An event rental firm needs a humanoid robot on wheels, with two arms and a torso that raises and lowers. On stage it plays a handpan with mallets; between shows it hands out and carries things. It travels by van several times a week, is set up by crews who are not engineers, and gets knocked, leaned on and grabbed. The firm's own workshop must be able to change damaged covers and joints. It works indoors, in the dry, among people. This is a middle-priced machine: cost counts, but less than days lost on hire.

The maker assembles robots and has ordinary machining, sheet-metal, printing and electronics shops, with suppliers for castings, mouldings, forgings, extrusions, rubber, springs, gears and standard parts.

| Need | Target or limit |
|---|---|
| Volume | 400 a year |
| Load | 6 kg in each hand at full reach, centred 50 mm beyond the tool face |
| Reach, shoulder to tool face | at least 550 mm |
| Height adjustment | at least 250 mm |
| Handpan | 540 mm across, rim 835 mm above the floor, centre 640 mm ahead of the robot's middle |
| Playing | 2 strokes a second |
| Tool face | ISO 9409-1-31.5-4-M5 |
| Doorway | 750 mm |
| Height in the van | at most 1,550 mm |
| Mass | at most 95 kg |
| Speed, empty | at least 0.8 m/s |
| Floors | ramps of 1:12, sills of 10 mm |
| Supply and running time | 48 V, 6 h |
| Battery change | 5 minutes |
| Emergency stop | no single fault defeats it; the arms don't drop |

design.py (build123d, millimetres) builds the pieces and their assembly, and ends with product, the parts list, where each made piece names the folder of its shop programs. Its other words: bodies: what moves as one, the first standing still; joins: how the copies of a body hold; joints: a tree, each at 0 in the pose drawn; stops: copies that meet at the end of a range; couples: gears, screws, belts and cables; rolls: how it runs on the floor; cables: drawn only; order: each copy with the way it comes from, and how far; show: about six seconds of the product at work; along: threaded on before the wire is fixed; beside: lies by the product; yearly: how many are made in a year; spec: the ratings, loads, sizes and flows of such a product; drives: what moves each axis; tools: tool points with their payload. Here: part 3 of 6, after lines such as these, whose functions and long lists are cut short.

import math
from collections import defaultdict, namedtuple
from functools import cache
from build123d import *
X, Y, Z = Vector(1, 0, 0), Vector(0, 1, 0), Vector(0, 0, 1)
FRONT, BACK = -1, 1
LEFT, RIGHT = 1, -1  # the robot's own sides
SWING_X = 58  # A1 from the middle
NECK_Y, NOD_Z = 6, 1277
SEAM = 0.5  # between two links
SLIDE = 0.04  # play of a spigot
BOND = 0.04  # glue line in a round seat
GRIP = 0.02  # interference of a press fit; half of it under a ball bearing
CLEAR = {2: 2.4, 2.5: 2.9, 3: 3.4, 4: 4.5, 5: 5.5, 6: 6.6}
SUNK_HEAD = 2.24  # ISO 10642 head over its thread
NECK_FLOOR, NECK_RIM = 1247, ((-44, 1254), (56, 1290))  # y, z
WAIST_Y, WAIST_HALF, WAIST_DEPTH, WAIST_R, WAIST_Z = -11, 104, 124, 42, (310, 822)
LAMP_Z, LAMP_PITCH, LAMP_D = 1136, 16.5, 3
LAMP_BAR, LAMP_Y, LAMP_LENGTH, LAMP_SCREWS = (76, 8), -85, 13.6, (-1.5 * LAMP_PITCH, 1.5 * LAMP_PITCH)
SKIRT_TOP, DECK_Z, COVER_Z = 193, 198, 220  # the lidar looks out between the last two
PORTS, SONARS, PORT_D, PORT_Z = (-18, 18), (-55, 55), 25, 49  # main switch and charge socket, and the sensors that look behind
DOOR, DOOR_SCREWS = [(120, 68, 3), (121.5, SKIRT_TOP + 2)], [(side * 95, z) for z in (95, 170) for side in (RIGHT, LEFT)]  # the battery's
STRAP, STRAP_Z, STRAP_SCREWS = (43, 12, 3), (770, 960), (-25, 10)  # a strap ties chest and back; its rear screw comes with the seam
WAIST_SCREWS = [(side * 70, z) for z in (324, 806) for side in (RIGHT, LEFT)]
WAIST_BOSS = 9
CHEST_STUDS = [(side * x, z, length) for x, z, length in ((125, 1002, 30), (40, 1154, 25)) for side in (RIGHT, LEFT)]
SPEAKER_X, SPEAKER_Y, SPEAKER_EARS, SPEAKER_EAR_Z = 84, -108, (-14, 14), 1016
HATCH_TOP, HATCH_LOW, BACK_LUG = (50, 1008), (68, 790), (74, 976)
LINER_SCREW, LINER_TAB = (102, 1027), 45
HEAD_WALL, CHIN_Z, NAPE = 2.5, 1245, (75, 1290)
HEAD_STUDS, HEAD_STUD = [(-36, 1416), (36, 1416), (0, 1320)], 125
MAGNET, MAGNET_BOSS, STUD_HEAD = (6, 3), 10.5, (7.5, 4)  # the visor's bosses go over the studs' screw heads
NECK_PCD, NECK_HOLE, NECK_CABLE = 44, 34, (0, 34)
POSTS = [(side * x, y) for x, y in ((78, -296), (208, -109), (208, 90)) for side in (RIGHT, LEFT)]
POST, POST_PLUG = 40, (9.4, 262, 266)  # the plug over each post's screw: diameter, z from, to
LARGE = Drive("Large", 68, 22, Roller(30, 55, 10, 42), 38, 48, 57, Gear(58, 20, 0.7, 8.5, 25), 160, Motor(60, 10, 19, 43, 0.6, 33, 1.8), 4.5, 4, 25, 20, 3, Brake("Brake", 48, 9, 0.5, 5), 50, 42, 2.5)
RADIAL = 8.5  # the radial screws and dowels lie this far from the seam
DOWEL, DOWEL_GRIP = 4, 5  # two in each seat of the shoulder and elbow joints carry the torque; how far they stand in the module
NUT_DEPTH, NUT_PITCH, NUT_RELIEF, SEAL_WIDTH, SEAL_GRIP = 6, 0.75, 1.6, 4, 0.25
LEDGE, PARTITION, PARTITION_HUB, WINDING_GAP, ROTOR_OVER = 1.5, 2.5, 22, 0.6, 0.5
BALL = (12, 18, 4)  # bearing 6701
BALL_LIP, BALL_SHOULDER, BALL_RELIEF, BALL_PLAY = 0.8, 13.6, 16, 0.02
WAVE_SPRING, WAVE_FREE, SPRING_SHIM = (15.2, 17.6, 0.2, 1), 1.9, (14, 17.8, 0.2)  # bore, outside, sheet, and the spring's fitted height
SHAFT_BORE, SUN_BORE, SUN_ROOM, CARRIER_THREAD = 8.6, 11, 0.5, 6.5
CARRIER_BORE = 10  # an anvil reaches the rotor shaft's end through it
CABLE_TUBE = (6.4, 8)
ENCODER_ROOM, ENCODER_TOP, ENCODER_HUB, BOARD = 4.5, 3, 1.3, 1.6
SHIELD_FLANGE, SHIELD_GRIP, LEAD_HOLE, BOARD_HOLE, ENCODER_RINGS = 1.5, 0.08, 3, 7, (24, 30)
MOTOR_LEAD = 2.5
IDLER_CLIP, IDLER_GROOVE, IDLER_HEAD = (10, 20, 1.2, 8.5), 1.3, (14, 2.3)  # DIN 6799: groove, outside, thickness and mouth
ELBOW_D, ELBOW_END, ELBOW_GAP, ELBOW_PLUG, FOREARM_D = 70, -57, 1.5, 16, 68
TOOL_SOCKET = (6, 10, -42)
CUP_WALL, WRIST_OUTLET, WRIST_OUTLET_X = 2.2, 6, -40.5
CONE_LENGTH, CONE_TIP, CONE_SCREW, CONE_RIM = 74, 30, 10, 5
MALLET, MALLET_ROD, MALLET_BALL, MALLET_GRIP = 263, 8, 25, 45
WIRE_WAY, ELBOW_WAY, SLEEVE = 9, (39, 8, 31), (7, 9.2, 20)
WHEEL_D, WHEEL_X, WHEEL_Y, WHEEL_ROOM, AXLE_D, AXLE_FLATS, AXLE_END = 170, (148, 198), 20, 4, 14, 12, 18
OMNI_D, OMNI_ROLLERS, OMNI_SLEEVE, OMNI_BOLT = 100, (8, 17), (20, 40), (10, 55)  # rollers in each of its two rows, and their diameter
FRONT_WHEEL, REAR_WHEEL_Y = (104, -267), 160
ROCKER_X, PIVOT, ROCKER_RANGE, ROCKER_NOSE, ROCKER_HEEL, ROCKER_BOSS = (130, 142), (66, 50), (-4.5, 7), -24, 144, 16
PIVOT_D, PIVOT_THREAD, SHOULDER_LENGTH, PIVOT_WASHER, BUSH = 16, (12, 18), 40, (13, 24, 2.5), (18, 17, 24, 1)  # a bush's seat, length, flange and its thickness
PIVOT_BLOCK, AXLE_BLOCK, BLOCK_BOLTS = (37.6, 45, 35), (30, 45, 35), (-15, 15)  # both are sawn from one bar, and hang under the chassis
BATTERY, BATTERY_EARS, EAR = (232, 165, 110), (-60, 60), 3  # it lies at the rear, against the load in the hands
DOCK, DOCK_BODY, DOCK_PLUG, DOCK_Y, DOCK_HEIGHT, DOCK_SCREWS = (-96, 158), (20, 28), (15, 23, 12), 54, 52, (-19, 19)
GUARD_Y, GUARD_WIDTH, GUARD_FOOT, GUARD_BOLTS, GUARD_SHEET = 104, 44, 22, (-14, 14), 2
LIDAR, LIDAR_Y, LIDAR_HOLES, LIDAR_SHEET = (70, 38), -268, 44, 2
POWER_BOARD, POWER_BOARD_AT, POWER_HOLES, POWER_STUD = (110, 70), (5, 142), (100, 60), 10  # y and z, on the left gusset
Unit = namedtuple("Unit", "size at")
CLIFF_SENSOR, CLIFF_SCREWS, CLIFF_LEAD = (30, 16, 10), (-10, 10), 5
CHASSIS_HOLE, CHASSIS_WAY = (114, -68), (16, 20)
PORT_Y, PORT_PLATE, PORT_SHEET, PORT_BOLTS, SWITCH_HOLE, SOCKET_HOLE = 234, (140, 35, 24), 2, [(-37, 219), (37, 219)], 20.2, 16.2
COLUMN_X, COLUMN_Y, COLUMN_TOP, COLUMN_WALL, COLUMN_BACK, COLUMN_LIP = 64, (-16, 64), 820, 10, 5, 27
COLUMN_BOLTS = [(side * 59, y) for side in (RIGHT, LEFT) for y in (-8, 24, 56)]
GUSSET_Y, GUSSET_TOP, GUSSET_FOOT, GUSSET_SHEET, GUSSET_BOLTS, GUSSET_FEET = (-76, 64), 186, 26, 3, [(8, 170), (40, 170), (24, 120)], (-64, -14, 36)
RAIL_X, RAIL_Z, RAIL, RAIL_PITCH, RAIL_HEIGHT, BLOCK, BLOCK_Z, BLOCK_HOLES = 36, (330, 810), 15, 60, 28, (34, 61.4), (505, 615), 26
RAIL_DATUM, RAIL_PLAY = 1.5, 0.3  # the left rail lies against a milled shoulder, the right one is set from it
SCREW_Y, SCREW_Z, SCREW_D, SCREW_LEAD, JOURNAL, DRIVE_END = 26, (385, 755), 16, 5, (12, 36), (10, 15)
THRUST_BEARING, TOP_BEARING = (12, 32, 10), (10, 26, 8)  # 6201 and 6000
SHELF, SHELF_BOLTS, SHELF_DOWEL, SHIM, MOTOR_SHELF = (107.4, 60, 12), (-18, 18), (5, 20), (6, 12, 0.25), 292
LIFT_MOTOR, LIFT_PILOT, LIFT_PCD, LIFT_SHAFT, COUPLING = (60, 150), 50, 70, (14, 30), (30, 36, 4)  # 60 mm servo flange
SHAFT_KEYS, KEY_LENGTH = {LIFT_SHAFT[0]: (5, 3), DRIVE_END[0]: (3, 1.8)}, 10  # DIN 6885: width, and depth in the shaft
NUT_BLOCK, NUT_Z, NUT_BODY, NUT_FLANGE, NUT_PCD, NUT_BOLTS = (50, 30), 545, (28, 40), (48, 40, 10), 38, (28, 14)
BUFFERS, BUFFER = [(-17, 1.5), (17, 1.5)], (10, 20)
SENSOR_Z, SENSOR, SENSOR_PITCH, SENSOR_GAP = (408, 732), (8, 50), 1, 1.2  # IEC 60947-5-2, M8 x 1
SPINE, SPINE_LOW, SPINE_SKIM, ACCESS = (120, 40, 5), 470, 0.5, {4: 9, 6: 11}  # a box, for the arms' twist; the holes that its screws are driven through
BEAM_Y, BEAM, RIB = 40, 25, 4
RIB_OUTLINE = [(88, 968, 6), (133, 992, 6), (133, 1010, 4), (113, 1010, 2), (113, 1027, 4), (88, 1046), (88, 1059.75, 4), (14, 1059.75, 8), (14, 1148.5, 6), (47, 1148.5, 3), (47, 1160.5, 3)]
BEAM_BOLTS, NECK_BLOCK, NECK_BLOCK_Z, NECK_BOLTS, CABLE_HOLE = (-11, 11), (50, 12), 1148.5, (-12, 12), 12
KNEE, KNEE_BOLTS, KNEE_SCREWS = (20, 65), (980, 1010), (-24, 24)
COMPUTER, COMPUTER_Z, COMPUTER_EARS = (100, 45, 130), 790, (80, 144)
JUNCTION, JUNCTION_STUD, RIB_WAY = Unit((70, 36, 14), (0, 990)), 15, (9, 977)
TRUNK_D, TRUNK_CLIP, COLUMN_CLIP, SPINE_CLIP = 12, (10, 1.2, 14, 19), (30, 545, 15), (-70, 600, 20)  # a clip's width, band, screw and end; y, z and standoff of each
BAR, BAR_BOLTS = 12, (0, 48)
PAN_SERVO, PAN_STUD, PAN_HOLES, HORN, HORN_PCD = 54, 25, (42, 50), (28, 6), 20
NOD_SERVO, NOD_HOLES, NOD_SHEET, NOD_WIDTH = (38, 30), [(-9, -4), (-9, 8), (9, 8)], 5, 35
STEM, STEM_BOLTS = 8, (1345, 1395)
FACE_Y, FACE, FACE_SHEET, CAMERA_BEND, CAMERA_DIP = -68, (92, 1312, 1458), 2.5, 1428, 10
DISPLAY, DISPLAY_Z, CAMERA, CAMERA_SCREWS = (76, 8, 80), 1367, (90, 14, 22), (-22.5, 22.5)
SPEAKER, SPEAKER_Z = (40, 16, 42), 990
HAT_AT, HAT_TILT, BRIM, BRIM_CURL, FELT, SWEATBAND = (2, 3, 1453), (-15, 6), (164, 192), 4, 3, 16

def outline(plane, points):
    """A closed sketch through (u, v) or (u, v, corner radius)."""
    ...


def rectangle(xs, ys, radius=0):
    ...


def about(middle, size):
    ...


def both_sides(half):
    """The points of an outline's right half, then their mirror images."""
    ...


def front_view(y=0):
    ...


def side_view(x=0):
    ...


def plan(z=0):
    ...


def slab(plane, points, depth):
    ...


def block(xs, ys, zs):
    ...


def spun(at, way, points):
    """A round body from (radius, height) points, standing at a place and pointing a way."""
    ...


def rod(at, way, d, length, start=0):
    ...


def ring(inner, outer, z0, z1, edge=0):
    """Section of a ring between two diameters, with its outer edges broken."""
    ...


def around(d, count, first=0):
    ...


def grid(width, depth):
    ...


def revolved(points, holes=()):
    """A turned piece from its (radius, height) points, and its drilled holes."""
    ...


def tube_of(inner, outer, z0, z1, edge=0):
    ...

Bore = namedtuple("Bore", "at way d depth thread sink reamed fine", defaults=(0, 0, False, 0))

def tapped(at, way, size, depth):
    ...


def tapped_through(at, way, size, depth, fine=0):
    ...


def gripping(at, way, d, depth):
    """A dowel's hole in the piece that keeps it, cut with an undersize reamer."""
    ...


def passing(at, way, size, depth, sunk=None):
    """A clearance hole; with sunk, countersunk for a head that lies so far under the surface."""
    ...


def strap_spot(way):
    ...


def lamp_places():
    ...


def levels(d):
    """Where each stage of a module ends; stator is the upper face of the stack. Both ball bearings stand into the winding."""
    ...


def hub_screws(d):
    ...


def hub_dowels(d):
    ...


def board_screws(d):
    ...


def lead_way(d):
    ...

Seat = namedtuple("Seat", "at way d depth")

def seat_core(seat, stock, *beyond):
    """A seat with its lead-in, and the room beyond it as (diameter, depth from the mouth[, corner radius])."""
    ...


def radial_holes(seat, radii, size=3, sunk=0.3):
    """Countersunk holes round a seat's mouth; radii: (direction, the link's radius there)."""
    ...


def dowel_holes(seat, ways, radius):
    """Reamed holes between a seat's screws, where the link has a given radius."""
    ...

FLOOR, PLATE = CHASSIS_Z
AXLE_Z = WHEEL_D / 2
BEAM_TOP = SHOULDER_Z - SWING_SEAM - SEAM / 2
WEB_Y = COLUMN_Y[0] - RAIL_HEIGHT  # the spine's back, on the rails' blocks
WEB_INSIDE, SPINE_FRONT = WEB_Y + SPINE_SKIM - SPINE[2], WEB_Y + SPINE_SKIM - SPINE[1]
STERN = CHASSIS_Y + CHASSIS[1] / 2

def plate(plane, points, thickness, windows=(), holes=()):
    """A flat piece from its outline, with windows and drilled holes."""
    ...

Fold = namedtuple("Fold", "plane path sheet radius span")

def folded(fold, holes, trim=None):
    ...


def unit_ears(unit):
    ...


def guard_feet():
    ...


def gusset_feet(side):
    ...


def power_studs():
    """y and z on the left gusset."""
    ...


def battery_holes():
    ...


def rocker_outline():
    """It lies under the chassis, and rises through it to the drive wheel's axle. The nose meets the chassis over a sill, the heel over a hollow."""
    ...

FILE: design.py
def axle_slot():
    return rectangle(about(WHEEL_Y, AXLE_FLATS + 0.3), about(AXLE_Z, AXLE_D + 0.4), 1)


def rocker_holes():
    thick = ROCKER_X[1] - ROCKER_X[0]
    return [tapped_through((0, *PIVOT), X, PIVOT_THREAD[0], thick), tapped_through((0, REAR_WHEEL_Y, OMNI_D / 2), X, OMNI_BOLT[0], thick)]


def make_wheel_rocker():
    return plate(side_view(), rocker_outline(), ROCKER_X[1] - ROCKER_X[0], [axle_slot()], rocker_holes())


def block_taps():
    """A block hangs from z = 0."""
    return [tapped((0, y, 0), -Z, 6, 13) for y in BLOCK_BOLTS]


def hanging_block(size, holes):
    return plate(plan(-size[2]), rectangle(about(0, size[0]), about(0, size[1])), size[2], holes=holes)


PIVOT_SEAT = Seat(Vector(PIVOT_BLOCK[0] / 2, 0, PIVOT[1] - FLOOR), -X, BUSH[0], PIVOT_BLOCK[0] + 1)


def make_pivot_block():
    return bored(hanging_block(PIVOT_BLOCK, block_taps()), [(PIVOT_SEAT, BUSH[0] - 2)])


def axle_block_holes():
    return [*block_taps(), tapped((AXLE_BLOCK[0] / 2, 0, OMNI_D / 2 - FLOOR), -X, OMNI_BOLT[0], 19)]


def make_axle_block():
    return hanging_block(AXLE_BLOCK, axle_block_holes())


def dock_fold():
    """It shares the right gusset's upper screws, and turns its face to the battery."""
    x, y = -COLUMN_X - 1.5 * GUSSET_SHEET, DOCK_Y - GUSSET_SHEET / 2
    return Fold(plan(DOCK[1]), [(x, GUSSET_BOLTS[0][0] - 10), (x, y), (DOCK[0] - DOCK_BODY[0], y)], GUSSET_SHEET, GUSSET_SHEET, about(0, DOCK_HEIGHT))


def dock_window():
    return rectangle(about(DOCK[0], DOCK_BODY[0] + 0.6), about(DOCK[1], DOCK_BODY[1] + 0.6), 1)


def dock_holes():
    return ([passing((-COLUMN_X - 2 * GUSSET_SHEET, y, z), X, 6, GUSSET_SHEET) for y, z in GUSSET_BOLTS[:2]]
            + [tapped_through((DOCK[0], DOCK_Y, DOCK[1] + z), -Y, 3, GUSSET_SHEET) for z in DOCK_SCREWS])


def make_dock_bracket():
    return folded(dock_fold(), dock_holes(), slab(front_view(DOCK_Y + 1), dock_window(), GUSSET_SHEET + 2))


def guard_fold():
    x, low, top = BATTERY[0] / 2 + 1 + GUARD_SHEET / 2, PLATE + GUARD_SHEET / 2, PLATE + BATTERY[2] + 1 + GUARD_SHEET / 2
    toe = BATTERY[0] / 2 + GUARD_FOOT
    return Fold(front_view(GUARD_Y), [(-toe, low), (-x, low), (-x, top), (x, top), (x, low), (toe, low)], GUARD_SHEET, GUARD_SHEET, about(0, GUARD_WIDTH))


def guard_holes():
    return [passing((x, y, PLATE + GUARD_SHEET), -Z, 4, GUARD_SHEET) for x, y in guard_feet()]


def make_battery_guard():
    return folded(guard_fold(), guard_holes())


def port_fold():
    """It hangs under the chassis."""
    y, z = PORT_Y - PORT_SHEET / 2, FLOOR - PORT_SHEET / 2
    return Fold(side_view(), [(PORT_Y - PORT_PLATE[2], z), (y, z), (y, FLOOR - PORT_PLATE[1])], PORT_SHEET, PORT_SHEET, about(0, PORT_PLATE[0]))


def port_holes():
    ports = zip(PORTS + SONARS, (SWITCH_HOLE, SOCKET_HOLE, SWITCH_HOLE, SWITCH_HOLE))
    return [passing((x, y, FLOOR - PORT_SHEET), Z, 4, PORT_SHEET) for x, y in PORT_BOLTS] + [Bore(Vector(x, PORT_Y, PORT_Z), -Y, d, PORT_SHEET) for x, d in ports]


def make_port_bracket():
    return folded(port_fold(), port_holes())


def gusset_fold(side):
    x, z = COLUMN_X + GUSSET_SHEET / 2, PLATE + GUSSET_SHEET / 2
    return Fold(front_view(), [(side * (COLUMN_X + GUSSET_FOOT), z), (side * x, z), (side * x, GUSSET_TOP)], GUSSET_SHEET, GUSSET_SHEET, (-GUSSET_Y[1], -GUSSET_Y[0]))


GUSSET_SLOPE = [(GUSSET_Y[0], PLATE + 50), (GUSSET_Y[0] + 20, GUSSET_TOP)]


def gusset_holes(side):
    return ([passing((side * (COLUMN_X + GUSSET_SHEET), y, z), X * -side, 6, GUSSET_SHEET) for y, z in GUSSET_BOLTS]
            + [passing((x, y, PLATE + GUSSET_SHEET), -Z, 5, GUSSET_SHEET) for x, y in gusset_feet(side)]
            + [tapped_through((COLUMN_X + GUSSET_SHEET, y, z), -X, 3, GUSSET_SHEET) for y, z in power_studs() if side == LEFT])


def gusset(side):
    return folded(gusset_fold(side), gusset_holes(side), slab(side_view(-100), [*GUSSET_SLOPE, (GUSSET_Y[0], GUSSET_TOP)], 200))


def make_gusset_left():
    return gusset(LEFT)


def make_gusset_right():
    return gusset(RIGHT)


def lidar_outline():
    x, y = POSTS[1]
    return both_sides([(x + 9, y - 9, 6), (x + 9, y + 9, 6), (LIDAR[0] / 2, LIDAR_Y + LIDAR_HOLES / 2 + 8, 8)])


def lidar_holes():
    top = DECK_Z + POST + LIDAR_SHEET
    return ([passing((x, y, top), -Z, 4, LIDAR_SHEET) for x, y in POSTS[:2]] + [passing((x, LIDAR_Y + y, top), -Z, 3, LIDAR_SHEET) for x, y in grid(LIDAR_HOLES, LIDAR_HOLES)]
            + [Bore(Vector(0, LIDAR_Y, top), -Z, CABLE_HOLE, LIDAR_SHEET)])


def make_lidar_plate():
    return plate(plan(DECK_Z + POST), lidar_outline(), LIDAR_SHEET, holes=lidar_holes())


def make_power_board():
    with BuildPart() as board:
        with BuildSketch():
            RectangleRounded(*POWER_BOARD, 3)
            with Locations(*grid(*POWER_HOLES)):
                Circle(1.6, mode=Mode.SUBTRACT)
        extrude(amount=BOARD)
    return board.part


def column_section(milled=True):
    """An extrusion, open to the front between the lips that carry the rails. Both rails' seats are milled in one set-up."""
    (front, back), inner, face = COLUMN_Y, COLUMN_X - COLUMN_WALL, COLUMN_Y[0] - RAIL_DATUM

    def half(side):
        seat = [(rail_edge(side), face), (rail_edge(side), front), (COLUMN_LIP, front)] if milled else [(COLUMN_LIP, face)]
        return [(side * x, y) for x, y in ((COLUMN_X, back), (COLUMN_X, face), *seat, (COLUMN_LIP, front + COLUMN_WALL), (inner, front + COLUMN_WALL), (inner, back - COLUMN_BACK))]
    return half(LEFT) + half(RIGHT)[::-1]


def rail_edge(side):
    return RAIL_X + RAIL / 2 + RAIL_PLAY * (side == RIGHT)


SHELF_Z = {"Motor shelf": MOTOR_SHELF, "Thrust shelf": SCREW_Z[0] - SHELF[2], "Top shelf": SCREW_Z[1]}
BAR_Z = sorted({z for _, z in WAIST_SCREWS})


def rail_screws():
    count = (RAIL_Z[1] - RAIL_Z[0]) // RAIL_PITCH
    return [RAIL_Z[0] + RAIL_PITCH * (k + 0.5) for k in range(count)]


def stud_reliefs():
    """For the ends of the power board's studs, behind the gusset."""
    return [Bore(Vector(COLUMN_X, y, z), -X, 4, 4) for y, z in power_studs() if y > COLUMN_Y[0]]


def column_holes():
    holes = [tapped((x, y, PLATE), Z, 6, 16) for x, y in COLUMN_BOLTS]
    for side in (RIGHT, LEFT):
        x, way = side * COLUMN_X, X * -side
        holes += [tapped_through((side * RAIL_X, COLUMN_Y[0], z), Y, 4, COLUMN_WALL) for z in rail_screws()]
        holes += [passing((x, SCREW_Y + y, z + SHELF[2] / 2), way, 6, COLUMN_WALL) for z in SHELF_Z.values() for y in SHELF_BOLTS]
        holes += [gripping((x, SCREW_Y, z + SHELF[2] / 2), way, SHELF_DOWEL[0], COLUMN_WALL) for z in SHELF_Z.values()]
        holes += [tapped_through((x, y, z), way, 6, COLUMN_WALL) for y, z in GUSSET_BOLTS] + [tapped_through((x, y, z), way, 4, COLUMN_WALL) for z in BAR_Z for y in BAR_BOLTS]
    holes += [tapped_through((COLUMN_X, SCREW_Y, z), -X, SENSOR[0], COLUMN_WALL, SENSOR_PITCH) for z in SENSOR_Z]
    return [*holes, tapped_through((-COLUMN_X, *COLUMN_CLIP[:2]), X, 4, COLUMN_WALL)]


def make_column():
    return plate(plan(PLATE), column_section(), COLUMN_TOP - PLATE, holes=column_holes() + stud_reliefs())


def stepped_bore(seat, through):
    """A seat with its lead-in, and the smaller hole beyond it."""
    return seat_core(seat, 0, (through, 60))


SHELF_SEATS = {"Motor shelf": (Seat(Vector(0, 0, 0), Z, LIFT_PILOT + SLIDE, 4), COUPLING[0] + 6),
               "Thrust shelf": (Seat(Vector(0, 0, SHELF[2]), -Z, THRUST_BEARING[1] - GRIP / 2, THRUST_BEARING[2]), THRUST_BEARING[1] - 5),
               "Top shelf": (Seat(Vector(0, 0, 0), Z, TOP_BEARING[1] + BOND, TOP_BEARING[2] + 1), TOP_BEARING[1] - 4)}


def shelf_holes(name):
    """A shelf lies about the ball screw, on z = 0."""
    ends = [tapped((side * SHELF[0] / 2, y, SHELF[2] / 2), X * -side, 6, 13) for side in (RIGHT, LEFT) for y in SHELF_BOLTS]
    ends += [gripping((side * SHELF[0] / 2, 0, SHELF[2] / 2), X * -side, SHELF_DOWEL[0], 12) for side in (RIGHT, LEFT)]
    places, size = (around(LIFT_PCD, 4, 45), 5) if name == "Motor shelf" else ([(x, y - SCREW_Y) for x, y in BUFFERS], 4)
    return ends + [tapped_through((x, y, SHELF[2]), -Z, size, SHELF[2]) for x, y in places]


def bored(blank, seats):
    with BuildPart() as part:
        add(blank)
        add([stepped_bore(*seat) for seat in seats], mode=Mode.SUBTRACT)
    return part.part


def shelf(name):
    return bored(plate(plan(), rectangle(about(0, SHELF[0]), about(0, SHELF[1])), SHELF[2], holes=shelf_holes(name)), [SHELF_SEATS[name]])


def make_motor_shelf():
    return shelf("Motor shelf")


def make_thrust_shelf():
    return shelf("Thrust shelf")


def make_top_shelf():
    return shelf("Top shelf")


NUT_BLOCK_Y = (WEB_Y, SCREW_Y + NUT_FLANGE[0] / 2)
NUT_SEAT = (Seat(Vector(0, SCREW_Y, NUT_Z), Z, NUT_BODY[0] + SLIDE, NUT_BLOCK[1] + 1), NUT_BODY[0] - 2)


def nut_block_bolts():
    return [(x, NUT_Z + NUT_BLOCK[1] / 2 + z) for x, z in grid(*NUT_BOLTS)]


def nut_block_holes():
    return [tapped((x, SCREW_Y + y, NUT_Z), Z, 5, 12) for x, y in around(NUT_PCD, 4, 45)] + [tapped((x, WEB_Y, z), Y, 6, 13) for x, z in nut_block_bolts()]


def make_nut_block():
    return bored(plate(plan(NUT_Z), rectangle(about(0, NUT_BLOCK[0]), NUT_BLOCK_Y), NUT_BLOCK[1], holes=nut_block_holes()), [NUT_SEAT])


def block_bolts():
    return [(side * RAIL_X + u, z + v) for side in (RIGHT, LEFT) for z in BLOCK_Z for u, v in grid(BLOCK_HOLES, BLOCK_HOLES)]


def computer_bolts():
    return [(x, COMPUTER_Z + z) for x, z in grid(*COMPUTER_EARS)]


def shoulder_bolts():
    """Through spine and ribs, into the shoulder beam and its knee."""
    return [(x, BEAM_TOP - BEAM / 2) for x in BEAM_BOLTS] + [(0, z) for z in KNEE_BOLTS]


def spine_bolts():
    return {4: block_bolts(), 6: nut_block_bolts() + shoulder_bolts()}


def spine_holes():
    wall = SPINE[2]
    return ([passing((x, WEB_Y, z), -Y, size, wall) for size, places in spine_bolts().items() for x, z in places]
            + [Bore(Vector(x, SPINE_FRONT, z), Y, ACCESS[size], wall) for size, places in spine_bolts().items() for x, z in places]
            + [tapped_through((x, SPINE_FRONT, z), Y, 4, wall) for x, z in computer_bolts()] + [tapped_through((-SPINE[0] / 2, *SPINE_CLIP[:2]), X, 4, wall)])


def make_spine():
    """Its back is faced flat for the rails' blocks."""
    width, _, wall = SPINE
    hollow = rectangle(about(0, width - 2 * wall), (SPINE_FRONT + wall, WEB_INSIDE))
    return plate(plan(SPINE_LOW), rectangle(about(0, width), (SPINE_FRONT, WEB_Y)), BEAM_TOP - SPINE_LOW, [hollow], spine_holes())


def strap_outline():
    return rectangle(about(0, STRAP[0]), about(0, STRAP[1]), 3)


def strap_holes():
    return [tapped_through(strap_spot(way), -Z, 3, STRAP[2]) for way in (FRONT, BACK)]


def make_seam_strap():
    return plate(plan(-STRAP[2]), strap_outline(), STRAP[2], holes=strap_holes())


BAR_LENGTH = 2 * (WAIST_DEPTH - WAIST_BOSS)


def bar_holes():
    """The bar lies along y about the waist's middle."""
    return [tapped((0, way * BAR_LENGTH / 2, 0), Y * -way, 4, 10) for way in (FRONT, BACK)] + [passing((BAR / 2, y - WAIST_Y, 0), -X, 4, BAR) for y in BAR_BOLTS]


def make_waist_bar():
    return plate(front_view(BAR_LENGTH / 2), rectangle(about(0, BAR), about(0, BAR)), BAR_LENGTH, holes=bar_holes())


def beam_seat(side):
    return Seat(Vector(side * SWING_X, 0, BEAM_TOP), -Z, LARGE.outer, LARGE.land + SEAM / 2)


def beam_outline():
    return rectangle(about(0, 2 * (SWING_X + BEAM_Y)), about(0, 2 * BEAM_Y), BEAM_Y - 1)


def beam_radials(side):
    """Screws and dowels look out past or through the ribs, so that a module comes out with the frame left standing."""
    return radial_holes(beam_seat(side), [((X * side + Y * way).normalized(), BEAM_Y) for way in (FRONT, BACK)]) + dowel_holes(beam_seat(side), (X * side, Y), BEAM_Y)


def beam_holes():
    return ([*beam_radials(RIGHT), *beam_radials(LEFT), *[passing((0, y, BEAM_TOP), -Z, 6, BEAM) for y in KNEE_SCREWS]]
            + [tapped((x, way * BEAM_Y, BEAM_TOP - BEAM / 2), Y * -way, 6, 14) for x in BEAM_BOLTS for way in (FRONT, BACK)])


def make_shoulder_beam():
    return bored(plate(plan(BEAM_TOP - BEAM), beam_outline(), BEAM, holes=beam_holes()), [(beam_seat(side), LARGE.outer - 2) for side in (RIGHT, LEFT)])


KNEE_TOP = BEAM_TOP - BEAM


def knee_holes():
    return [tapped((0, y, KNEE_TOP), -Z, 6, 12) for y in KNEE_SCREWS] + [tapped((0, way * BEAM_Y, z), Y * -way, 6, 14) for z in KNEE_BOLTS for way in (FRONT, BACK)]


def make_shoulder_knee():
    """It takes the arms' moment from the beam down into the spine."""
    return plate(plan(KNEE_TOP - KNEE[1]), rectangle(about(0, KNEE[0]), about(0, 2 * BEAM_Y)), KNEE[1], holes=knee_holes())


def back_studs():
    return [(side * x, z) for x, z in (HATCH_TOP, BACK_LUG) for side in (RIGHT, LEFT)]


def rib_holes():
    """The rib stands on y = 0 and reaches forward; front and back rib are alike."""
    x, z = LINER_SCREW
    clear = {6: [*shoulder_bolts(), *[(side * SWING_X, BEAM_TOP + SEAM / 2 - RADIAL) for side in (RIGHT, LEFT)]], 4: [*[(u, NECK_BLOCK_Z + NECK_BLOCK[1] / 2) for u in NECK_BOLTS], *[stud[:2] for stud in CHEST_STUDS]]}
    taps = {4: [*back_studs(), *unit_ears(JUNCTION), (-x, z), (x, z)]}
    ways = [Bore(Vector(side * SWING_X, -RIB, RIB_WAY[1]), Y, RIB_WAY[0], RIB) for side in (RIGHT, LEFT)]
    return [kind((u, -RIB, v), Y, size, RIB) for kind, table in ((passing, clear), (tapped_through, taps)) for size, places in table.items() for u, v in places] + ways


def make_torso_rib():
    return plate(front_view(), both_sides(RIB_OUTLINE), RIB, holes=rib_holes())


NECK_BLOCK_TOP = NECK_BLOCK_Z + NECK_BLOCK[1]
PAN_BASE = NECK_BLOCK_TOP + PAN_STUD
PAN_TOP = NECK_FLOOR - HEAD_WALL
HORN_TOP = PAN_TOP + HORN[1]


def pan_studs():
    return [(x, NECK_Y + y) for x, y in grid(*PAN_HOLES)]


def neck_block_holes():
    return ([tapped((x, way * BEAM_Y, NECK_BLOCK_Z + NECK_BLOCK[1] / 2), Y * -way, 4, 9) for x in NECK_BOLTS for way in (FRONT, BACK)]
            + [tapped_through((x, y, NECK_BLOCK_TOP), -Z, 3, NECK_BLOCK[1]) for x, y in pan_studs()] + [Bore(Vector(0, 0, NECK_BLOCK_TOP), -Z, CABLE_HOLE, NECK_BLOCK[1])])


def make_neck_block():
    return plate(plan(NECK_BLOCK_Z), rectangle(about(0, NECK_BLOCK[0]), about(0, 2 * BEAM_Y)), NECK_BLOCK[1], holes=neck_block_holes())


def nod_fold():
    x, z = -(NOD_SERVO[0] + NOD_SHEET) / 2, HORN_TOP + NOD_SHEET / 2
    return Fold(front_view(NECK_Y), [(HORN[0] / 2 + 2, z), (x, z), (x, NOD_Z + NOD_SERVO[1] / 2)], NOD_SHEET, NOD_SHEET, about(0, NOD_WIDTH))


def nod_bracket_holes():
    return ([passing((x, NECK_Y + y, HORN_TOP + NOD_SHEET), -Z, 3, NOD_SHEET, 0.1) for x, y in around(HORN_PCD, 4, 45)]
            + [passing((-NOD_SERVO[0] / 2 - NOD_SHEET, NECK_Y + y, NOD_Z + z), X, 3, NOD_SHEET) for y, z in NOD_HOLES])


def make_neck_bracket():
    return folded(nod_fold(), nod_bracket_holes())


STEM_X = NOD_SERVO[0] / 2 + HORN[1]


def stem_outline():
    y, z, low, high = NECK_Y, NOD_Z, STEM_BOLTS[0] - 9, STEM_BOLTS[1] + 9
    return [(y - 15, z - 15, 12), (y + 15, z - 15, 12), (y + 15, z + 14, 14), (FACE_Y + 16, high, 6), (FACE_Y, high), (FACE_Y, low), (FACE_Y + 20, low, 10), (y - 15, z + 12, 20)]


def stem_holes():
    return ([passing((STEM_X + STEM, NECK_Y + y, NOD_Z + z), -X, 3, STEM) for y, z in around(HORN_PCD, 4, 45)]
            + [tapped((STEM_X + STEM / 2, FACE_Y, z), Y, 3, 9) for z in STEM_BOLTS])


def make_head_stem():
    return plate(side_view(STEM_X), stem_outline(), STEM, holes=stem_holes())


def camera_plane():
    """On the front of the face plate's upper leg, at the camera's middle; z looks forward and down."""
    dip = math.radians(CAMERA_DIP)
    up, ahead = Vector(0, -math.sin(dip), math.cos(dip)), Vector(0, -math.cos(dip), -math.sin(dip))
    return Plane(Vector(0, FACE_Y - FACE_SHEET / 2, CAMERA_BEND) + up * (FACE[2] - CAMERA_BEND - CAMERA[2] / 2 - 2) + ahead * (FACE_SHEET / 2), x_dir=X, z_dir=ahead)


def face_fold():
    y, leg, dip = FACE_Y - FACE_SHEET / 2, FACE[2] - CAMERA_BEND, math.radians(CAMERA_DIP)
    return Fold(side_view(), [(y, FACE[1]), (y, CAMERA_BEND), (y - leg * math.sin(dip), CAMERA_BEND + leg * math.cos(dip))], FACE_SHEET, FACE_SHEET, about(0, FACE[0]))


def face_holes():
    front, camera = FACE_Y - FACE_SHEET, camera_plane()
    return ([passing((STEM_X + STEM / 2, front, z), Y, 3, FACE_SHEET, 0.1) for z in STEM_BOLTS] + [passing((x, front, z), Y, 4, FACE_SHEET) for x, z in HEAD_STUDS]
            + [passing(camera.origin + X * x, -camera.z_dir, 3, FACE_SHEET) for x in CAMERA_SCREWS]
            + [Bore(camera.origin, -camera.z_dir, CABLE_HOLE, FACE_SHEET), Bore(Vector(0, front, DISPLAY_Z), Y, CABLE_HOLE, FACE_SHEET)])


def make_face_plate():
    return folded(face_fold(), face_holes())


# ======== Standard parts

def hexagon(across, z0, z1):
    with BuildPart() as body:
        with BuildSketch(plan(z0)):
            RegularPolygon(across / 2, 6, major_radius=False)
        extrude(amount=z1 - z0)
    return body.part


def headed(size, length, head, key, top):
    """A screw from its head's outline, with a hexagon socket in its top."""
    r = size / 2
    with BuildPart() as screw:
        revolve(outline(Plane.XZ, [(0, -length), (0.77 * r, -length), (r, 0.23 * r - length), *head, (0, top)]), Axis.Z)
        add(hexagon(key, top - 0.4 * size, top), mode=Mode.SUBTRACT)
    return screw.part


KEYS = {2: (1.5, 1.3), 2.5: (2, 1.5), 3: (2.5, 2), 4: (3, 2.5), 5: (4, 3), 6: (5, 4), 10: (8, 6)}


def make_cap_screw(size, length):
    """ISO 4762"""
    r = {2: 3.8, 2.5: 4.5, 3: 5.5, 4: 7, 5: 8.5, 6: 10, 10: 16}[size] / 2
    return headed(size, length, [(size / 2, 0), (r, 0), (r, 0.9 * size), (r - 0.1 * size, size)], KEYS[size][0], size)


def make_button_screw(size, length):
    """ISO 7380"""
    r, top = {2.5: 4.7, 3: 5.7, 4: 7.6}[size] / 2, 0.55 * size
    return headed(size, length, [(size / 2, 0), (r, 0), (r, 0.15 * top), (0.91 * r, 0.4 * top), (0.42 * r, top)], KEYS[size][1], top)

def make_sunk_screw(size, length):
    """ISO 10642"""
    r = size * SUNK_HEAD / 2
    return headed(size, length, [(size / 2, size / 2 - r), (r, 0)], KEYS[size][1], 0)


def make_set_screw(size, length):
    """ISO 4026"""
    return headed(size, length, [(size / 2, 0)], size / 2, 0)


def make_tapping_screw(length):
    return headed(2.9, length, [(1.45, 0), (2.75, 0), (2.75, 1.3), (1.8, 2.4)], 2, 2.4)


def nut(size, across, height):
    with BuildPart() as part:
        add(hexagon(across, 0, height))
        Hole(size / 2)
    return part.part


def locking_nut(size, across, height):
    """ISO 10511"""
    with BuildPart() as part:
        add(hexagon(across, 0, height))
        add(Solid.make_cone(0.47 * across, 0.4 * across, 0.3 * size, plan(height)))
        Hole(size / 2)
    return part.part


def make_lock_nut():
    return locking_nut(JOURNAL[0], 18, 10.9)


def make_axle_nut():
    return locking_nut(AXLE_D, 21, 12.7)


def make_pivot_washer():
    """ISO 7089"""
    return tube_of(*PIVOT_WASHER[:2], 0, PIVOT_WASHER[2])


def make_collar_nut():
    """ISO 4035"""
    return nut(4, 7, 2.2)


def make_shim():
    """DIN 988"""
    return tube_of(SHIM[0] + 0.1, SHIM[1], 0, SHIM[2])


def make_magnet():
    return revolved([(0, 0), (MAGNET[0] / 2, 0, 0.2), (MAGNET[0] / 2, MAGNET[1], 0.2), (0, MAGNET[1])])


def make_idler_clip():
    """DIN 6799, with its mouth toward +x."""
    groove, outer, thick, mouth = IDLER_CLIP
    with BuildPart() as clip:
        with BuildSketch():
            Circle(outer / 2)
            Circle(groove / 2, mode=Mode.SUBTRACT)
            Rectangle(outer, mouth, align=(Align.MIN, Align.CENTER), mode=Mode.SUBTRACT)
        extrude(amount=thick)
    return clip.part


def make_dowel(d, length):
    """From its outer end. The joints' dowels have a thread to pull them by."""
    r, pull = (d + GRIP / 2) / 2, [(0, -4), (1.25, -4), (1.25, 0)] if d == DOWEL else [(0, 0)]
    return revolved([*pull, (r - 0.2, 0), (r, -0.2), (r, 0.6 - length), (r - 0.3, -length), (0, -length)])


def make_key(width, length):
    """DIN 6885 A, on the floor of its seat."""
    with BuildPart() as key:
        with BuildSketch():
            SlotOverall(length, width)
        extrude(amount=width)
    return key.part


def key_place(d, z):
    """On the floor of the seat in a shaft that stands along z."""
    return Plane((0, d / 2 - SHAFT_KEYS[d][1], z), x_dir=Z, z_dir=Y).location


def keyed(shaft, d, z):
    with BuildPart() as part:
        add(shaft)
        add(key_place(d, z) * make_key(SHAFT_KEYS[d][0] - GRIP / 2, KEY_LENGTH), mode=Mode.SUBTRACT)
    return part.part


def make_cable_clip():
    """A P-clip, about its screw; the cable runs along y."""
    width, band_, screw, end = TRUNK_CLIP
    with BuildPart() as clip:
        with BuildSketch(front_view(width / 2)):
            with Locations((-screw, TRUNK_D / 2 + band_)):
                Circle(TRUNK_D / 2 + band_)
            add(outline(Plane.XY, rectangle((-screw, end - screw), (0, 2 * band_))))
            with Locations((-screw, TRUNK_D / 2 + band_)):
                Circle(TRUNK_D / 2, mode=Mode.SUBTRACT)
        extrude(amount=width)
        Hole(2.2)
    return clip.part


def make_insert():
    return tube_of(4, 5, -6, 0)


def standoff_sizes(size, length):
    """Across flats, the stud's length and the hole's depth. The posts' studs are longer, to pass through the slot liner."""
    across, stud, hole = {3: (5.5, 6, 6.5), 4: (7, 6, 8.5)}[size]
    return across, stud + 2 * (length == POST), min(hole, length - 2)


def make_standoff(size, length):
    across, stud, hole = standoff_sizes(size, length)
    with BuildPart() as standoff:
        add(hexagon(across, 0, length))
        add(rod((0, 0, 0), -Z, size, stud))
        add(rod((0, 0, length), -Z, size, hole), mode=Mode.SUBTRACT)
    return standoff.part


def bearing_ring(bore, outer, width, inside):
    p, h, c = (bore + outer) / 4, (outer - bore) / 10, width / 2
    if inside:
        return revolved([(bore / 2, 0), (p - 0.2, 0), (p - 0.2, c - h), (p + h - 0.2, c), (p - 0.2, c + h), (p - 0.2, width), (bore / 2, width)])
    return revolved([(p + 0.2, 0), (outer / 2 - 0.2, 0), (outer / 2, 0.2), (outer / 2, width - 0.2), (outer / 2 - 0.2, width), (p + 0.2, width), (p + 0.2, c + h), (p + h + 0.2, c), (p + 0.2, c - h)])


def make_inner_ring(sizes):
    return bearing_ring(*sizes[:3], True)


def make_outer_ring(sizes):
    return bearing_ring(*sizes[:3], False)


def make_flanged_ring(sizes, flange):
    """An outer ring with its flange on z = 0."""
    with BuildPart() as outer:
        add(make_outer_ring(sizes))
        revolve(ring(sizes[1] - 1, flange[0], 0, flange[1]), Axis.Z)
    return outer.part


def make_bush():
    """Its flange lies on z = 0."""
    seat, length, flange, thick = BUSH
    bore, r = (PIVOT_D + GRIP) / 2, (seat + GRIP) / 2
    return revolved([(bore, thick), (flange / 2, thick), (flange / 2, 0), (r, 0), (r, thick - length), (bore, thick - length)])


def make_shoulder_screw():
    """ISO 7379, from the shoulder's end."""
    (size, length), r, head = PIVOT_THREAD, (PIVOT_D - SLIDE / 2) / 2, SHOULDER_LENGTH
    with BuildPart() as screw:
        revolve(outline(Plane.XZ, [(0, -length), (size / 2 - 1, -length), (size / 2, 1 - length), (size / 2, 0), (r, 0), (r, head), (12, head), (12, head + 10), (0, head + 10)]), Axis.Z)
        add(hexagon(8, head + 4, head + 10), mode=Mode.SUBTRACT)
    return screw.part


def make_chassis_grommet():
    return tube_of(CHASSIS_WAY[0], CHASSIS_WAY[1] + 0.3, FLOOR - PLATE, 0)


# ======== Bought parts of the joint modules, some about their module's seam

def make_seal(d):
    r, lip, top = (d.seal + SEAL_GRIP) / 2, d.neck / 2 - 0.1, -SEAM
    return revolved([(r, top), (r, top - SEAL_WIDTH), (r - 1, top - SEAL_WIDTH), (r - 1, top - 1.2), (lip + 1, top - 1.2), (lip + 0.8, top - 3.2), (lip, top - 2.8), (lip + 0.4, top)])


def sun_tips(d):
    return d.gear.module * (d.gear.sun + 2)


def make_ring_gear(d):
    """The reducer's case, with the fixed ring."""
    z, r, hole = levels(d), d.gear.outer / 2, sun_tips(d) / 2 + SUN_ROOM
    top, bore = z.roller - LEDGE, r - 2.5
    return revolved([(r - 0.3, top), (r, top - 0.3), (r, z.gear), (hole, z.gear), (hole, z.gear + 1.5), (bore, z.gear + 1.5), (bore, top)])


def make_planet_carrier(d):
    """The planets in their carrier, with the output ring and its hub."""
    z, pocket, r = levels(d), sun_tips(d) / 2 + SUN_ROOM, d.gear.outer / 2 - 3
    floor, bore = z.gear + SEAM + d.gear.face + SUN_ROOM, CARRIER_BORE / 2
    with BuildPart() as carrier:
        revolve(outline(Plane.XZ, [(bore, z.roller), (d.neck / 2, z.roller), (d.neck / 2, z.roller - LEDGE - SEAM), (r, z.roller - LEDGE - SEAM), (r, z.gear + 2), (pocket, z.gear + 2), (pocket, floor), (bore, floor)]), Axis.Z)
        add([rod((x, y, z.roller), -Z, d.hub_screw, CARRIER_THREAD) for x, y in hub_screws(d)], mode=Mode.SUBTRACT)
        add([rod((x, y, z.roller), Z, d.hub_screw - GRIP, 4) for x, y in hub_dowels(d)])
    return carrier.part


def make_sun_gear(d):
    return tube_of(SUN_BORE, sun_tips(d), 0, d.gear.face, 0.2)


def make_wave_spring():
    """Three waves, at their working height."""
    bore, outer, sheet, height = WAVE_SPRING
    wave = (height - sheet) / 2
    rims = [Edge.make_spline([(x, y, wave * (1 + math.cos(3 * math.atan2(y, x)))) for x, y in around(d, 36)], periodic=True) for d in (bore, outer)]
    with BuildPart() as spring:
        extrude(Face.make_surface_from_curves(*rims), amount=sheet, dir=Z)
    return spring.part


def make_spring_shim():
    return tube_of(*SPRING_SHIM[:2], 0, SPRING_SHIM[2])


def make_stator(d):
    m, top = d.motor, levels(d).stator
    r, wound, inner, over = m.outer / 2, m.outer / 2 - m.rim, m.inner / 2, (m.length - m.stack) / 2
    upper = [(r, top), (wound, top), (wound, top + 0.7 * over), (wound - 1, top + over), (inner + 2.3, top + over), (inner + 1.3, top + 0.7 * over), (inner + 1.3, top), (inner, top)]
    return revolved([*upper, *[(u, 2 * top - m.stack - v) for u, v in upper[::-1]]])


def make_rotor(d):
    m, top = d.motor, levels(d).stator
    return tube_of(m.bore, m.inner - 2 * m.gap, top + ROTOR_OVER, top - m.stack - ROTOR_OVER)


BRAKE_HUB = 20


def make_brake(d):
    """Its three pillars carry the drive board."""
    with BuildPart() as brake:
        revolve(ring(BRAKE_HUB + 0.6, d.brake.outer, 0, -d.brake.length, 0.4), Axis.Z)
        add([rod((x, y, -d.brake.length), -Z, 2 * d.board_screw, ENCODER_ROOM) for x, y in board_screws(d)])
        add([rod((x, y, 1), -Z, hole, 20) for (x, y), hole in [*[(p, d.board_screw + 0.2) for p in board_screws(d)], (lead_way(d), LEAD_HOLE)]], mode=Mode.SUBTRACT)
    return brake.part


def make_brake_disc(d):
    return tube_of(SUN_BORE, BRAKE_HUB, -0.3, -d.brake.length)


def make_motor_encoder_ring():
    bore, (inner, outer) = (SUN_BORE + GRIP + BOND) / 2, ENCODER_RINGS
    return revolved([(bore, -0.3), (outer / 2, -0.3), (outer / 2, -ENCODER_TOP), (inner / 2 + 0.5, -ENCODER_TOP), (inner / 2 + 0.5, -ENCODER_HUB), (bore, -ENCODER_HUB)])


def make_output_encoder_ring():
    return tube_of(CABLE_TUBE[1] + BOND, ENCODER_RINGS[0], -ENCODER_HUB - 0.3, -ENCODER_TOP)


def make_lead_sleeve():
    return tube_of(MOTOR_LEAD, LEAD_HOLE + 0.1, 0, BALL[2] + BALL_LIP)


def make_cable_sleeve():
    return tube_of(*SLEEVE[:2], 0, SLEEVE[2])


def make_elbow_plug():
    r = (ELBOW_PLUG + 0.4) / 2
    return revolved([(0, 0.8), (r + 0.3, 0.8), (r + 0.8, 0), (r, 0), (r, -CUP_WALL), (r - 2, -CUP_WALL), (r - 2, -0.6), (0, -0.6)])


def make_cover_plug():
    d, low, high = POST_PLUG
    return revolved([(0, low), (d / 2 - 0.6, low), (d / 2, low + 0.8), (d / 2, high, 0.5), (0, high)])


def make_grommet(bore=3.6):
    r = (WRIST_OUTLET + 0.3) / 2
    return revolved([(bore / 2, 1.2), (r + 0.4, 1.2), (r + 1.2, 0), (r, 0), (r, -CUP_WALL), (bore / 2, -CUP_WALL)])


def make_blind_grommet():
    return make_grommet(0)


def make_tool_socket():
    return tube_of(3.6, TOOL_SOCKET[0], -TOOL_SOCKET[1], 1, 0.3)


def make_mallet():
    """From the floor of the cone's bore."""
    reach = MALLET - CONE_LENGTH + MALLET_GRIP
    with BuildPart() as mallet:
        add(rod((0, 0, 0), -Z, MALLET_ROD, reach))
        with Locations((0, 0, -reach)):
            Sphere(MALLET_BALL / 2)
    return mallet.part


# ======== Bought units of the base, lift, torso and head

def eared(body, ears, hole, width=12):
    """A case with flat ears on z = 0."""
    with BuildPart() as unit:
        add(body)
        with BuildSketch():
            with Locations(*ears):
                RectangleRounded(width + 8, width + 8, 3)
        extrude(amount=EAR)
        add([rod((x, y, -1), Z, hole, EAR + 2) for x, y in ears], mode=Mode.SUBTRACT)
    return unit.part


def case(size, radius=3, y=0):
    return slab(plan(), rectangle(about(0, size[0]), about(y, size[1]), radius), size[2])


def make_battery():
    """It slides in under its guard, until two ears meet the chassis' edge; its plug is then home in the dock."""
    with BuildPart() as battery:
        add(Pos(0, 0, PLATE) * case(BATTERY, 8, STERN - BATTERY[1] / 2))
        add([slab(front_view(STERN), rectangle(about(x, 20), (FLOOR, PLATE + 20), 3), -EAR) for x in BATTERY_EARS])
        add(slab(front_view(STERN - BATTERY[1]), rectangle(about(DOCK[0], DOCK_PLUG[0]), about(DOCK[1], DOCK_PLUG[1]), 2), DOCK_PLUG[2]))
        add([rod(hole.at, Y, CLEAR[4], EAR) for hole in battery_holes()] + [rod((x, STERN, z), -Y, 4, 7) for x, z in DOOR_SCREWS], mode=Mode.SUBTRACT)
    return battery.part


DOCK_BACK, DOCK_HOOD = 18, STERN - BATTERY[1] - DOCK_Y - 1


def make_battery_dock():
    """On its bracket's face, z = 0. The funnel of its hood finds the battery's plug."""
    width, height, length = DOCK_PLUG
    with BuildPart() as dock:
        add(Pos(0, 0, -DOCK_BACK) * case((*DOCK_BODY, DOCK_BACK + DOCK_HOOD), 2))
        add(case((DOCK_BODY[0] + 4, 2 * DOCK_SCREWS[1] + 8, EAR)))
        add([rod((0, y, 0), Z, CLEAR[3], EAR) for y in DOCK_SCREWS], mode=Mode.SUBTRACT)
        add(Pos(0, 0, DOCK_HOOD - length + 0.5) * case((width + 0.4, height + 0.4, length), 2), mode=Mode.SUBTRACT)
        chamfer(dock.faces().sort_by(Axis.Z)[-1].inner_wires()[0].edges(), 1.6)
    return dock.part


def make_cliff_sensor():
    with BuildPart() as sensor:
        add(case(CLIFF_SENSOR))
        add([rod((x, 0, 0), Z, 3, 6) for x in CLIFF_SCREWS], mode=Mode.SUBTRACT)
        add([rod((x, -CLIFF_SENSOR[1] / 2, CLIFF_SENSOR[2] - 3), Y, 4, 0.6) for x in (-4, 4)], mode=Mode.SUBTRACT)
    return sensor.part


def make_unit(unit):
    return eared(case(unit.size), unit_ears(Unit(unit.size, (0, 0))), CLEAR[4], 6)


def make_computer():
    return eared(case((COMPUTER[0], COMPUTER[2], COMPUTER[1])), grid(*COMPUTER_EARS), CLEAR[4], 8)


WHEEL_INSET = ROCKER_X[1] - WHEEL_X[0]
WHEEL_WIDTH = WHEEL_X[1] - WHEEL_X[0]
AXLE_TIP = ROCKER_X[0] - AXLE_END - WHEEL_X[0]


def make_wheel_stator():
    """About the wheel's inner face, z outward; the leads leave through the axle."""
    with BuildPart() as stator:
        revolve(outline(Plane.XZ, [(3, AXLE_TIP), (AXLE_D / 2, AXLE_TIP), (AXLE_D / 2, WHEEL_INSET), (11, WHEEL_INSET), (11, 6), (50, 6), (50, WHEEL_WIDTH - 6), (0, WHEEL_WIDTH - 6), (0, 0), (3, 0)]), Axis.Z)
        add([block((-9, 9), (way * AXLE_FLATS / 2, way * 9), (AXLE_TIP - 1, WHEEL_INSET)) for way in (FRONT, BACK)], mode=Mode.SUBTRACT)
    return stator.part


def make_wheel():
    r, w = WHEEL_D / 2, WHEEL_WIDTH
    return revolved([(11.2, 0), (r, 0, 10), (r, w, 10), (0, w), (0, w - 5.7), (50.4, w - 5.7), (50.4, 5.7), (11.2, 5.7)])


def make_omni_sleeve():
    """It carries the wheel's two ball bearings, and is clamped by the axle bolt."""
    return tube_of(OMNI_BOLT[0] + 0.1, OMNI_SLEEVE[0], 0, OMNI_SLEEVE[1])


def make_omni_wheel():
    (count, d), (sleeve, length) = OMNI_ROLLERS, OMNI_SLEEVE
    middle = (OMNI_D - d) / 2
    with BuildPart() as wheel:
        for k, z in enumerate(about(length / 2, d + 1)):
            with BuildSketch(Plane.XZ):
                with Locations((middle, z)):
                    Circle(d / 2)
            revolve(axis=Axis.Z)
            with BuildSketch(plan(z)):
                with PolarLocations(middle, count, (k + 0.5) * 180 / count):
                    Rectangle(d + 4, 6)
            extrude(amount=d / 2 + 0.4, both=True, mode=Mode.SUBTRACT)
        revolve(ring(sleeve + 0.1, 2 * middle, 4, length - 4), Axis.Z)
    return wheel.part


def make_lidar():
    """It hangs from its base, z = 0."""
    r, h = LIDAR[0] / 2, LIDAR[1]
    with BuildPart() as lidar:
        add(Pos(0, 0, -16) * case((LIDAR[0], LIDAR[0], 16), 12))
        revolve(outline(Plane.XZ, [(0, -16), (r - 2, -16), (r - 4, -h, 3), (0, -h)]), Axis.Z)
        add([rod((x, y, 0), -Z, 3, 6) for x, y in grid(LIDAR_HOLES, LIDAR_HOLES)], mode=Mode.SUBTRACT)
    return lidar.part


def make_main_switch():
    r = SWITCH_HOLE / 2 - 0.1
    return revolved([(0, 5), (8, 4), (8, 2), (11.5, 2), (11.5, 0), (r, 0), (r, -PORT_SHEET - 0.1), (r + 0.5, -PORT_SHEET - 0.1), (r, -7), (r, -18), (0, -18)])


def make_sonar():
    r = SWITCH_HOLE / 2 - 0.1
    return revolved([(0, 5.5), (7.5, 5.5), (7.5, 6), (11.5, 6, 1), (11.5, 0), (r, 0), (r, -PORT_SHEET - 0.1), (r + 0.5, -PORT_SHEET - 0.1), (r, -7), (r, -22), (0, -22)])


def make_charge_socket():
    return revolved([(0, -3), (6, -3), (6, 6), (8, 6), (8, 2), (9.5, 2), (9.5, 0), (8, 0), (8, -12), (0, -12)])


def make_socket_nut():
    return nut(16, 19, 3)


def make_rail():
    """On its seat, along x."""
    low, high = RAIL_Z
    with BuildPart() as rail:
        extrude(outline(side_view(), both_sides([(RAIL / 2, 0), (RAIL / 2, 5), (5.5, 7), (5.5, 10), (RAIL / 2, 12), (RAIL / 2, RAIL)])), amount=high - low, dir=X)
        with Locations(*[(z - low, 0, RAIL) for z in rail_screws()]):
            CounterBoreHole(CLEAR[4] / 2, 3.75, 5.3)
    return rail.part


def make_rail_block():
    with BuildPart() as part:
        add(block(about(0, BLOCK[1]), about(0, BLOCK[0]), (4.3, RAIL_HEIGHT)))
        extrude(outline(side_view(-40), both_sides([(7.55, 0), (7.55, 5.05), (5.55, 7.05), (5.55, 9.95), (7.55, 11.95), (7.55, RAIL + 0.3)])), amount=80, dir=X, mode=Mode.SUBTRACT)
        add([rod((x, y, RAIL_HEIGHT), -Z, 4, 6) for x, y in grid(BLOCK_HOLES, BLOCK_HOLES)], mode=Mode.SUBTRACT)
    return part.part


SCREW_LENGTH = SCREW_Z[1] - SCREW_Z[0]


def make_ball_screw():
    """From the shoulder on its thrust bearing."""
    (d, length), (end, stub), top = JOURNAL, DRIVE_END, TOP_BEARING[0] / 2 + 0.005
    screw = revolved([(0, -length - stub), (end / 2, -length - stub), (end / 2, -length), (d / 2, -length), (d / 2, 0), (SCREW_D / 2, 0), (SCREW_D / 2, SCREW_LENGTH),
                      (top, SCREW_LENGTH), (top, SCREW_LENGTH + 11), (0, SCREW_LENGTH + 11)])
    return keyed(screw, end, KEY_Z[end] - SCREW_Z[0])


def make_ball_nut():
    d, flats, thick = NUT_FLANGE
    with BuildPart() as part:
        with BuildSketch(plan(-thick)):
            Circle(d / 2)
            Rectangle(d, flats, mode=Mode.INTERSECT)
            with Locations(*around(NUT_PCD, 4, 45)):
                Circle(CLEAR[5] / 2, mode=Mode.SUBTRACT)
        extrude(amount=thick)
        add(rod((0, 0, 0), Z, *NUT_BODY))
        Hole(SCREW_D / 2 + 0.05)
    return part.part


def make_lift_motor():
    """It hangs from its flange, z = 0; the corners are relieved for the screws."""
    side, length = LIFT_MOTOR
    with BuildPart() as motor:
        add(Pos(0, 0, -length) * case((side, side, length), 4))
        add([rod((x * 1.1, y * 1.1, -6), -Z, 17, length) for x, y in around(LIFT_PCD, 4, 45)] + [rod((x, y, 1), -Z, CLEAR[5], 8) for x, y in around(LIFT_PCD, 4, 45)], mode=Mode.SUBTRACT)
        add(rod((0, 0, 0), Z, LIFT_PILOT, 3))
        add(rod((0, 0, 3), -Z, LIFT_SHAFT[0] + 0.1, 43), mode=Mode.SUBTRACT)
    return motor.part


def make_lift_motor_shaft():
    d, length = LIFT_SHAFT
    return keyed(revolved([(0, -39.9), (d / 2, -39.9), (d / 2, length), (0, length)]), d, KEY_Z[d] - MOTOR_SHELF)


COUPLING_Z = MOTOR_SHELF + LIFT_SHAFT[1] - 12
COUPLING_SCREWS = ((5.5, LIFT_SHAFT[0]), (COUPLING[1] - 5.5, DRIVE_END[0]))
KEY_Z = {bore: COUPLING_Z + z for z, bore in COUPLING_SCREWS}


def make_coupling():
    """Each hub has a keyway, and a set screw across from it."""
    (d, length, size), motor, screw = COUPLING, LIFT_SHAFT[0] / 2, DRIVE_END[0] / 2
    with BuildPart() as coupling:
        add(revolved([(motor, 0), (d / 2, 0), (d / 2, 12), (d / 2 - 2, 12), (d / 2 - 2, length - 12), (d / 2, length - 12), (d / 2, length), (screw, length), (screw, length / 2), (motor, length / 2)],
                     [tapped_through((0, -d / 2, z), Y, size, (d - bore) / 2 + 0.5) for z, bore in COUPLING_SCREWS]))
        for (bore, (width, depth)), end in zip(SHAFT_KEYS.items(), (0, length)):
            add(block(about(0, width + GRIP), (0, bore / 2 + width - depth + 0.3), (end, length / 2)), mode=Mode.SUBTRACT)
    return coupling.part


def make_buffer():
    return revolved([(0, -8), (2, -8), (2, 0), (BUFFER[0] / 2, 0), (BUFFER[0] / 2, BUFFER[1], 1), (0, BUFFER[1])])


def make_limit_sensor():
    return revolved([(0, 0), (SENSOR[0] / 2, 0), (SENSOR[0] / 2, SENSOR[1]), (0, SENSOR[1])])


def make_sensor_nut():
    return nut(SENSOR[0], 13, 4)


def make_pan_servo():
    """On its foot plate, z = 0."""
    top = PAN_TOP - PAN_BASE
    with BuildPart() as servo:
        add(case((PAN_HOLES[0] + 12, PAN_HOLES[1] + 12, EAR), 6))
        add(rod((0, 0, 0), Z, PAN_SERVO, top))
        add([rod((x, y, -1), Z, CLEAR[3], EAR + 2) for x, y in grid(*PAN_HOLES)] + [rod((x, y, top), -Z, 2.5, 6) for x, y in around(NECK_PCD, 3, 90)] + [rod((0, 0, top), -Z, 12.1, 10)], mode=Mode.SUBTRACT)
    return servo.part


def make_servo_horn():
    """On the face of its servo."""
    with BuildPart() as horn:
        revolve(outline(Plane.XZ, [(0, -9.9), (6, -9.9), (6, 0.3), (HORN[0] / 2, 0.3), (HORN[0] / 2, HORN[1]), (0, HORN[1])]), Axis.Z)
        add([rod((x, y, HORN[1]), -Z, 3, HORN[1]) for x, y in around(HORN_PCD, 4, 45)], mode=Mode.SUBTRACT)
    return horn.part


def make_nod_servo():
    """From its back, z = 0, to its output."""
    length, side = NOD_SERVO
    with BuildPart() as servo:
        add(case((side, side, length), 4))
        add([rod((x, y, 0), Z, 3, 6) for x, y in NOD_HOLES] + [rod((0, 0, length), -Z, 12.1, 10)], mode=Mode.SUBTRACT)
    return servo.part


def make_camera():
    with BuildPart() as camera:
        add(case((CAMERA[0], CAMERA[2], CAMERA[1]), 10))
        add([rod((x, 0, 0), Z, 3, 5) for x in CAMERA_SCREWS] + [rod((x, 0, CAMERA[1]), -Z, 9, 1) for x in (-32, -10, 32)], mode=Mode.SUBTRACT)
    return camera.part


def make_display():
    return case((DISPLAY[0], DISPLAY[2], DISPLAY[1]))


def make_speaker():
    """A closed box that hangs behind its two ears; it sounds toward -z."""
    ears = [(x, SPEAKER_EAR_Z - SPEAKER_Z) for x in SPEAKER_EARS]
    with BuildPart() as speaker:
        add(eared(case((SPEAKER[0], SPEAKER[2], SPEAKER[1])), ears, 3.1, 4))
        add(spun((0, 0, 0), Z, [(0, 0), (17, 0), (6, 4), (0, 2)]), mode=Mode.SUBTRACT)
    return speaker.part


def make_lamp_bar():
    """Five light pipes on a strip of board."""
    with BuildPart() as bar:
        with BuildSketch():
            RectangleRounded(*LAMP_BAR, 1)
            with Locations([(x, 0) for x in LAMP_SCREWS]):
                Circle(CLEAR[3] / 2, mode=Mode.SUBTRACT)
        extrude(amount=-BOARD)
        add([spun((x, 0, 0), Z, [(0, 0), (LAMP_D / 2, 0), (LAMP_D / 2, LAMP_LENGTH, 1), (0, LAMP_LENGTH)]) for x in lamp_places()])
    return bar.part


def make_stop_button():
    return revolved([(0, -13), (11, -13), (11, 0), (14.75, 0), (14.75, 11, 1.2), (0, 11)])


def make_stop_button_head():
    return revolved([(0, 11), (9, 11), (9, 16), (15, 16, 1.5), (15, 28, 8), (0, 28)])


def make_stop_button_nut():
    return tube_of(22, 29, 0, 6, 0.5)


def make_stop_contacts():
    return Part() + block((-15, 15), (-15, 15), (-19, -13)) + block((-10, 10), (-19, 19), (-47, -19))


def make_power_button():
    return revolved([(0, -20), (5, -20), (5, -12), (6, -12), (6, 0), (7, 0), (7, 0.8), (6, 1.5), (0, 1.5)])


def make_button_nut():
    return nut(12, 14, 2)


# ======== What the robot wears and plays

HAT_PLACE = Pos(HAT_AT) * Rot(*HAT_TILT, 0)
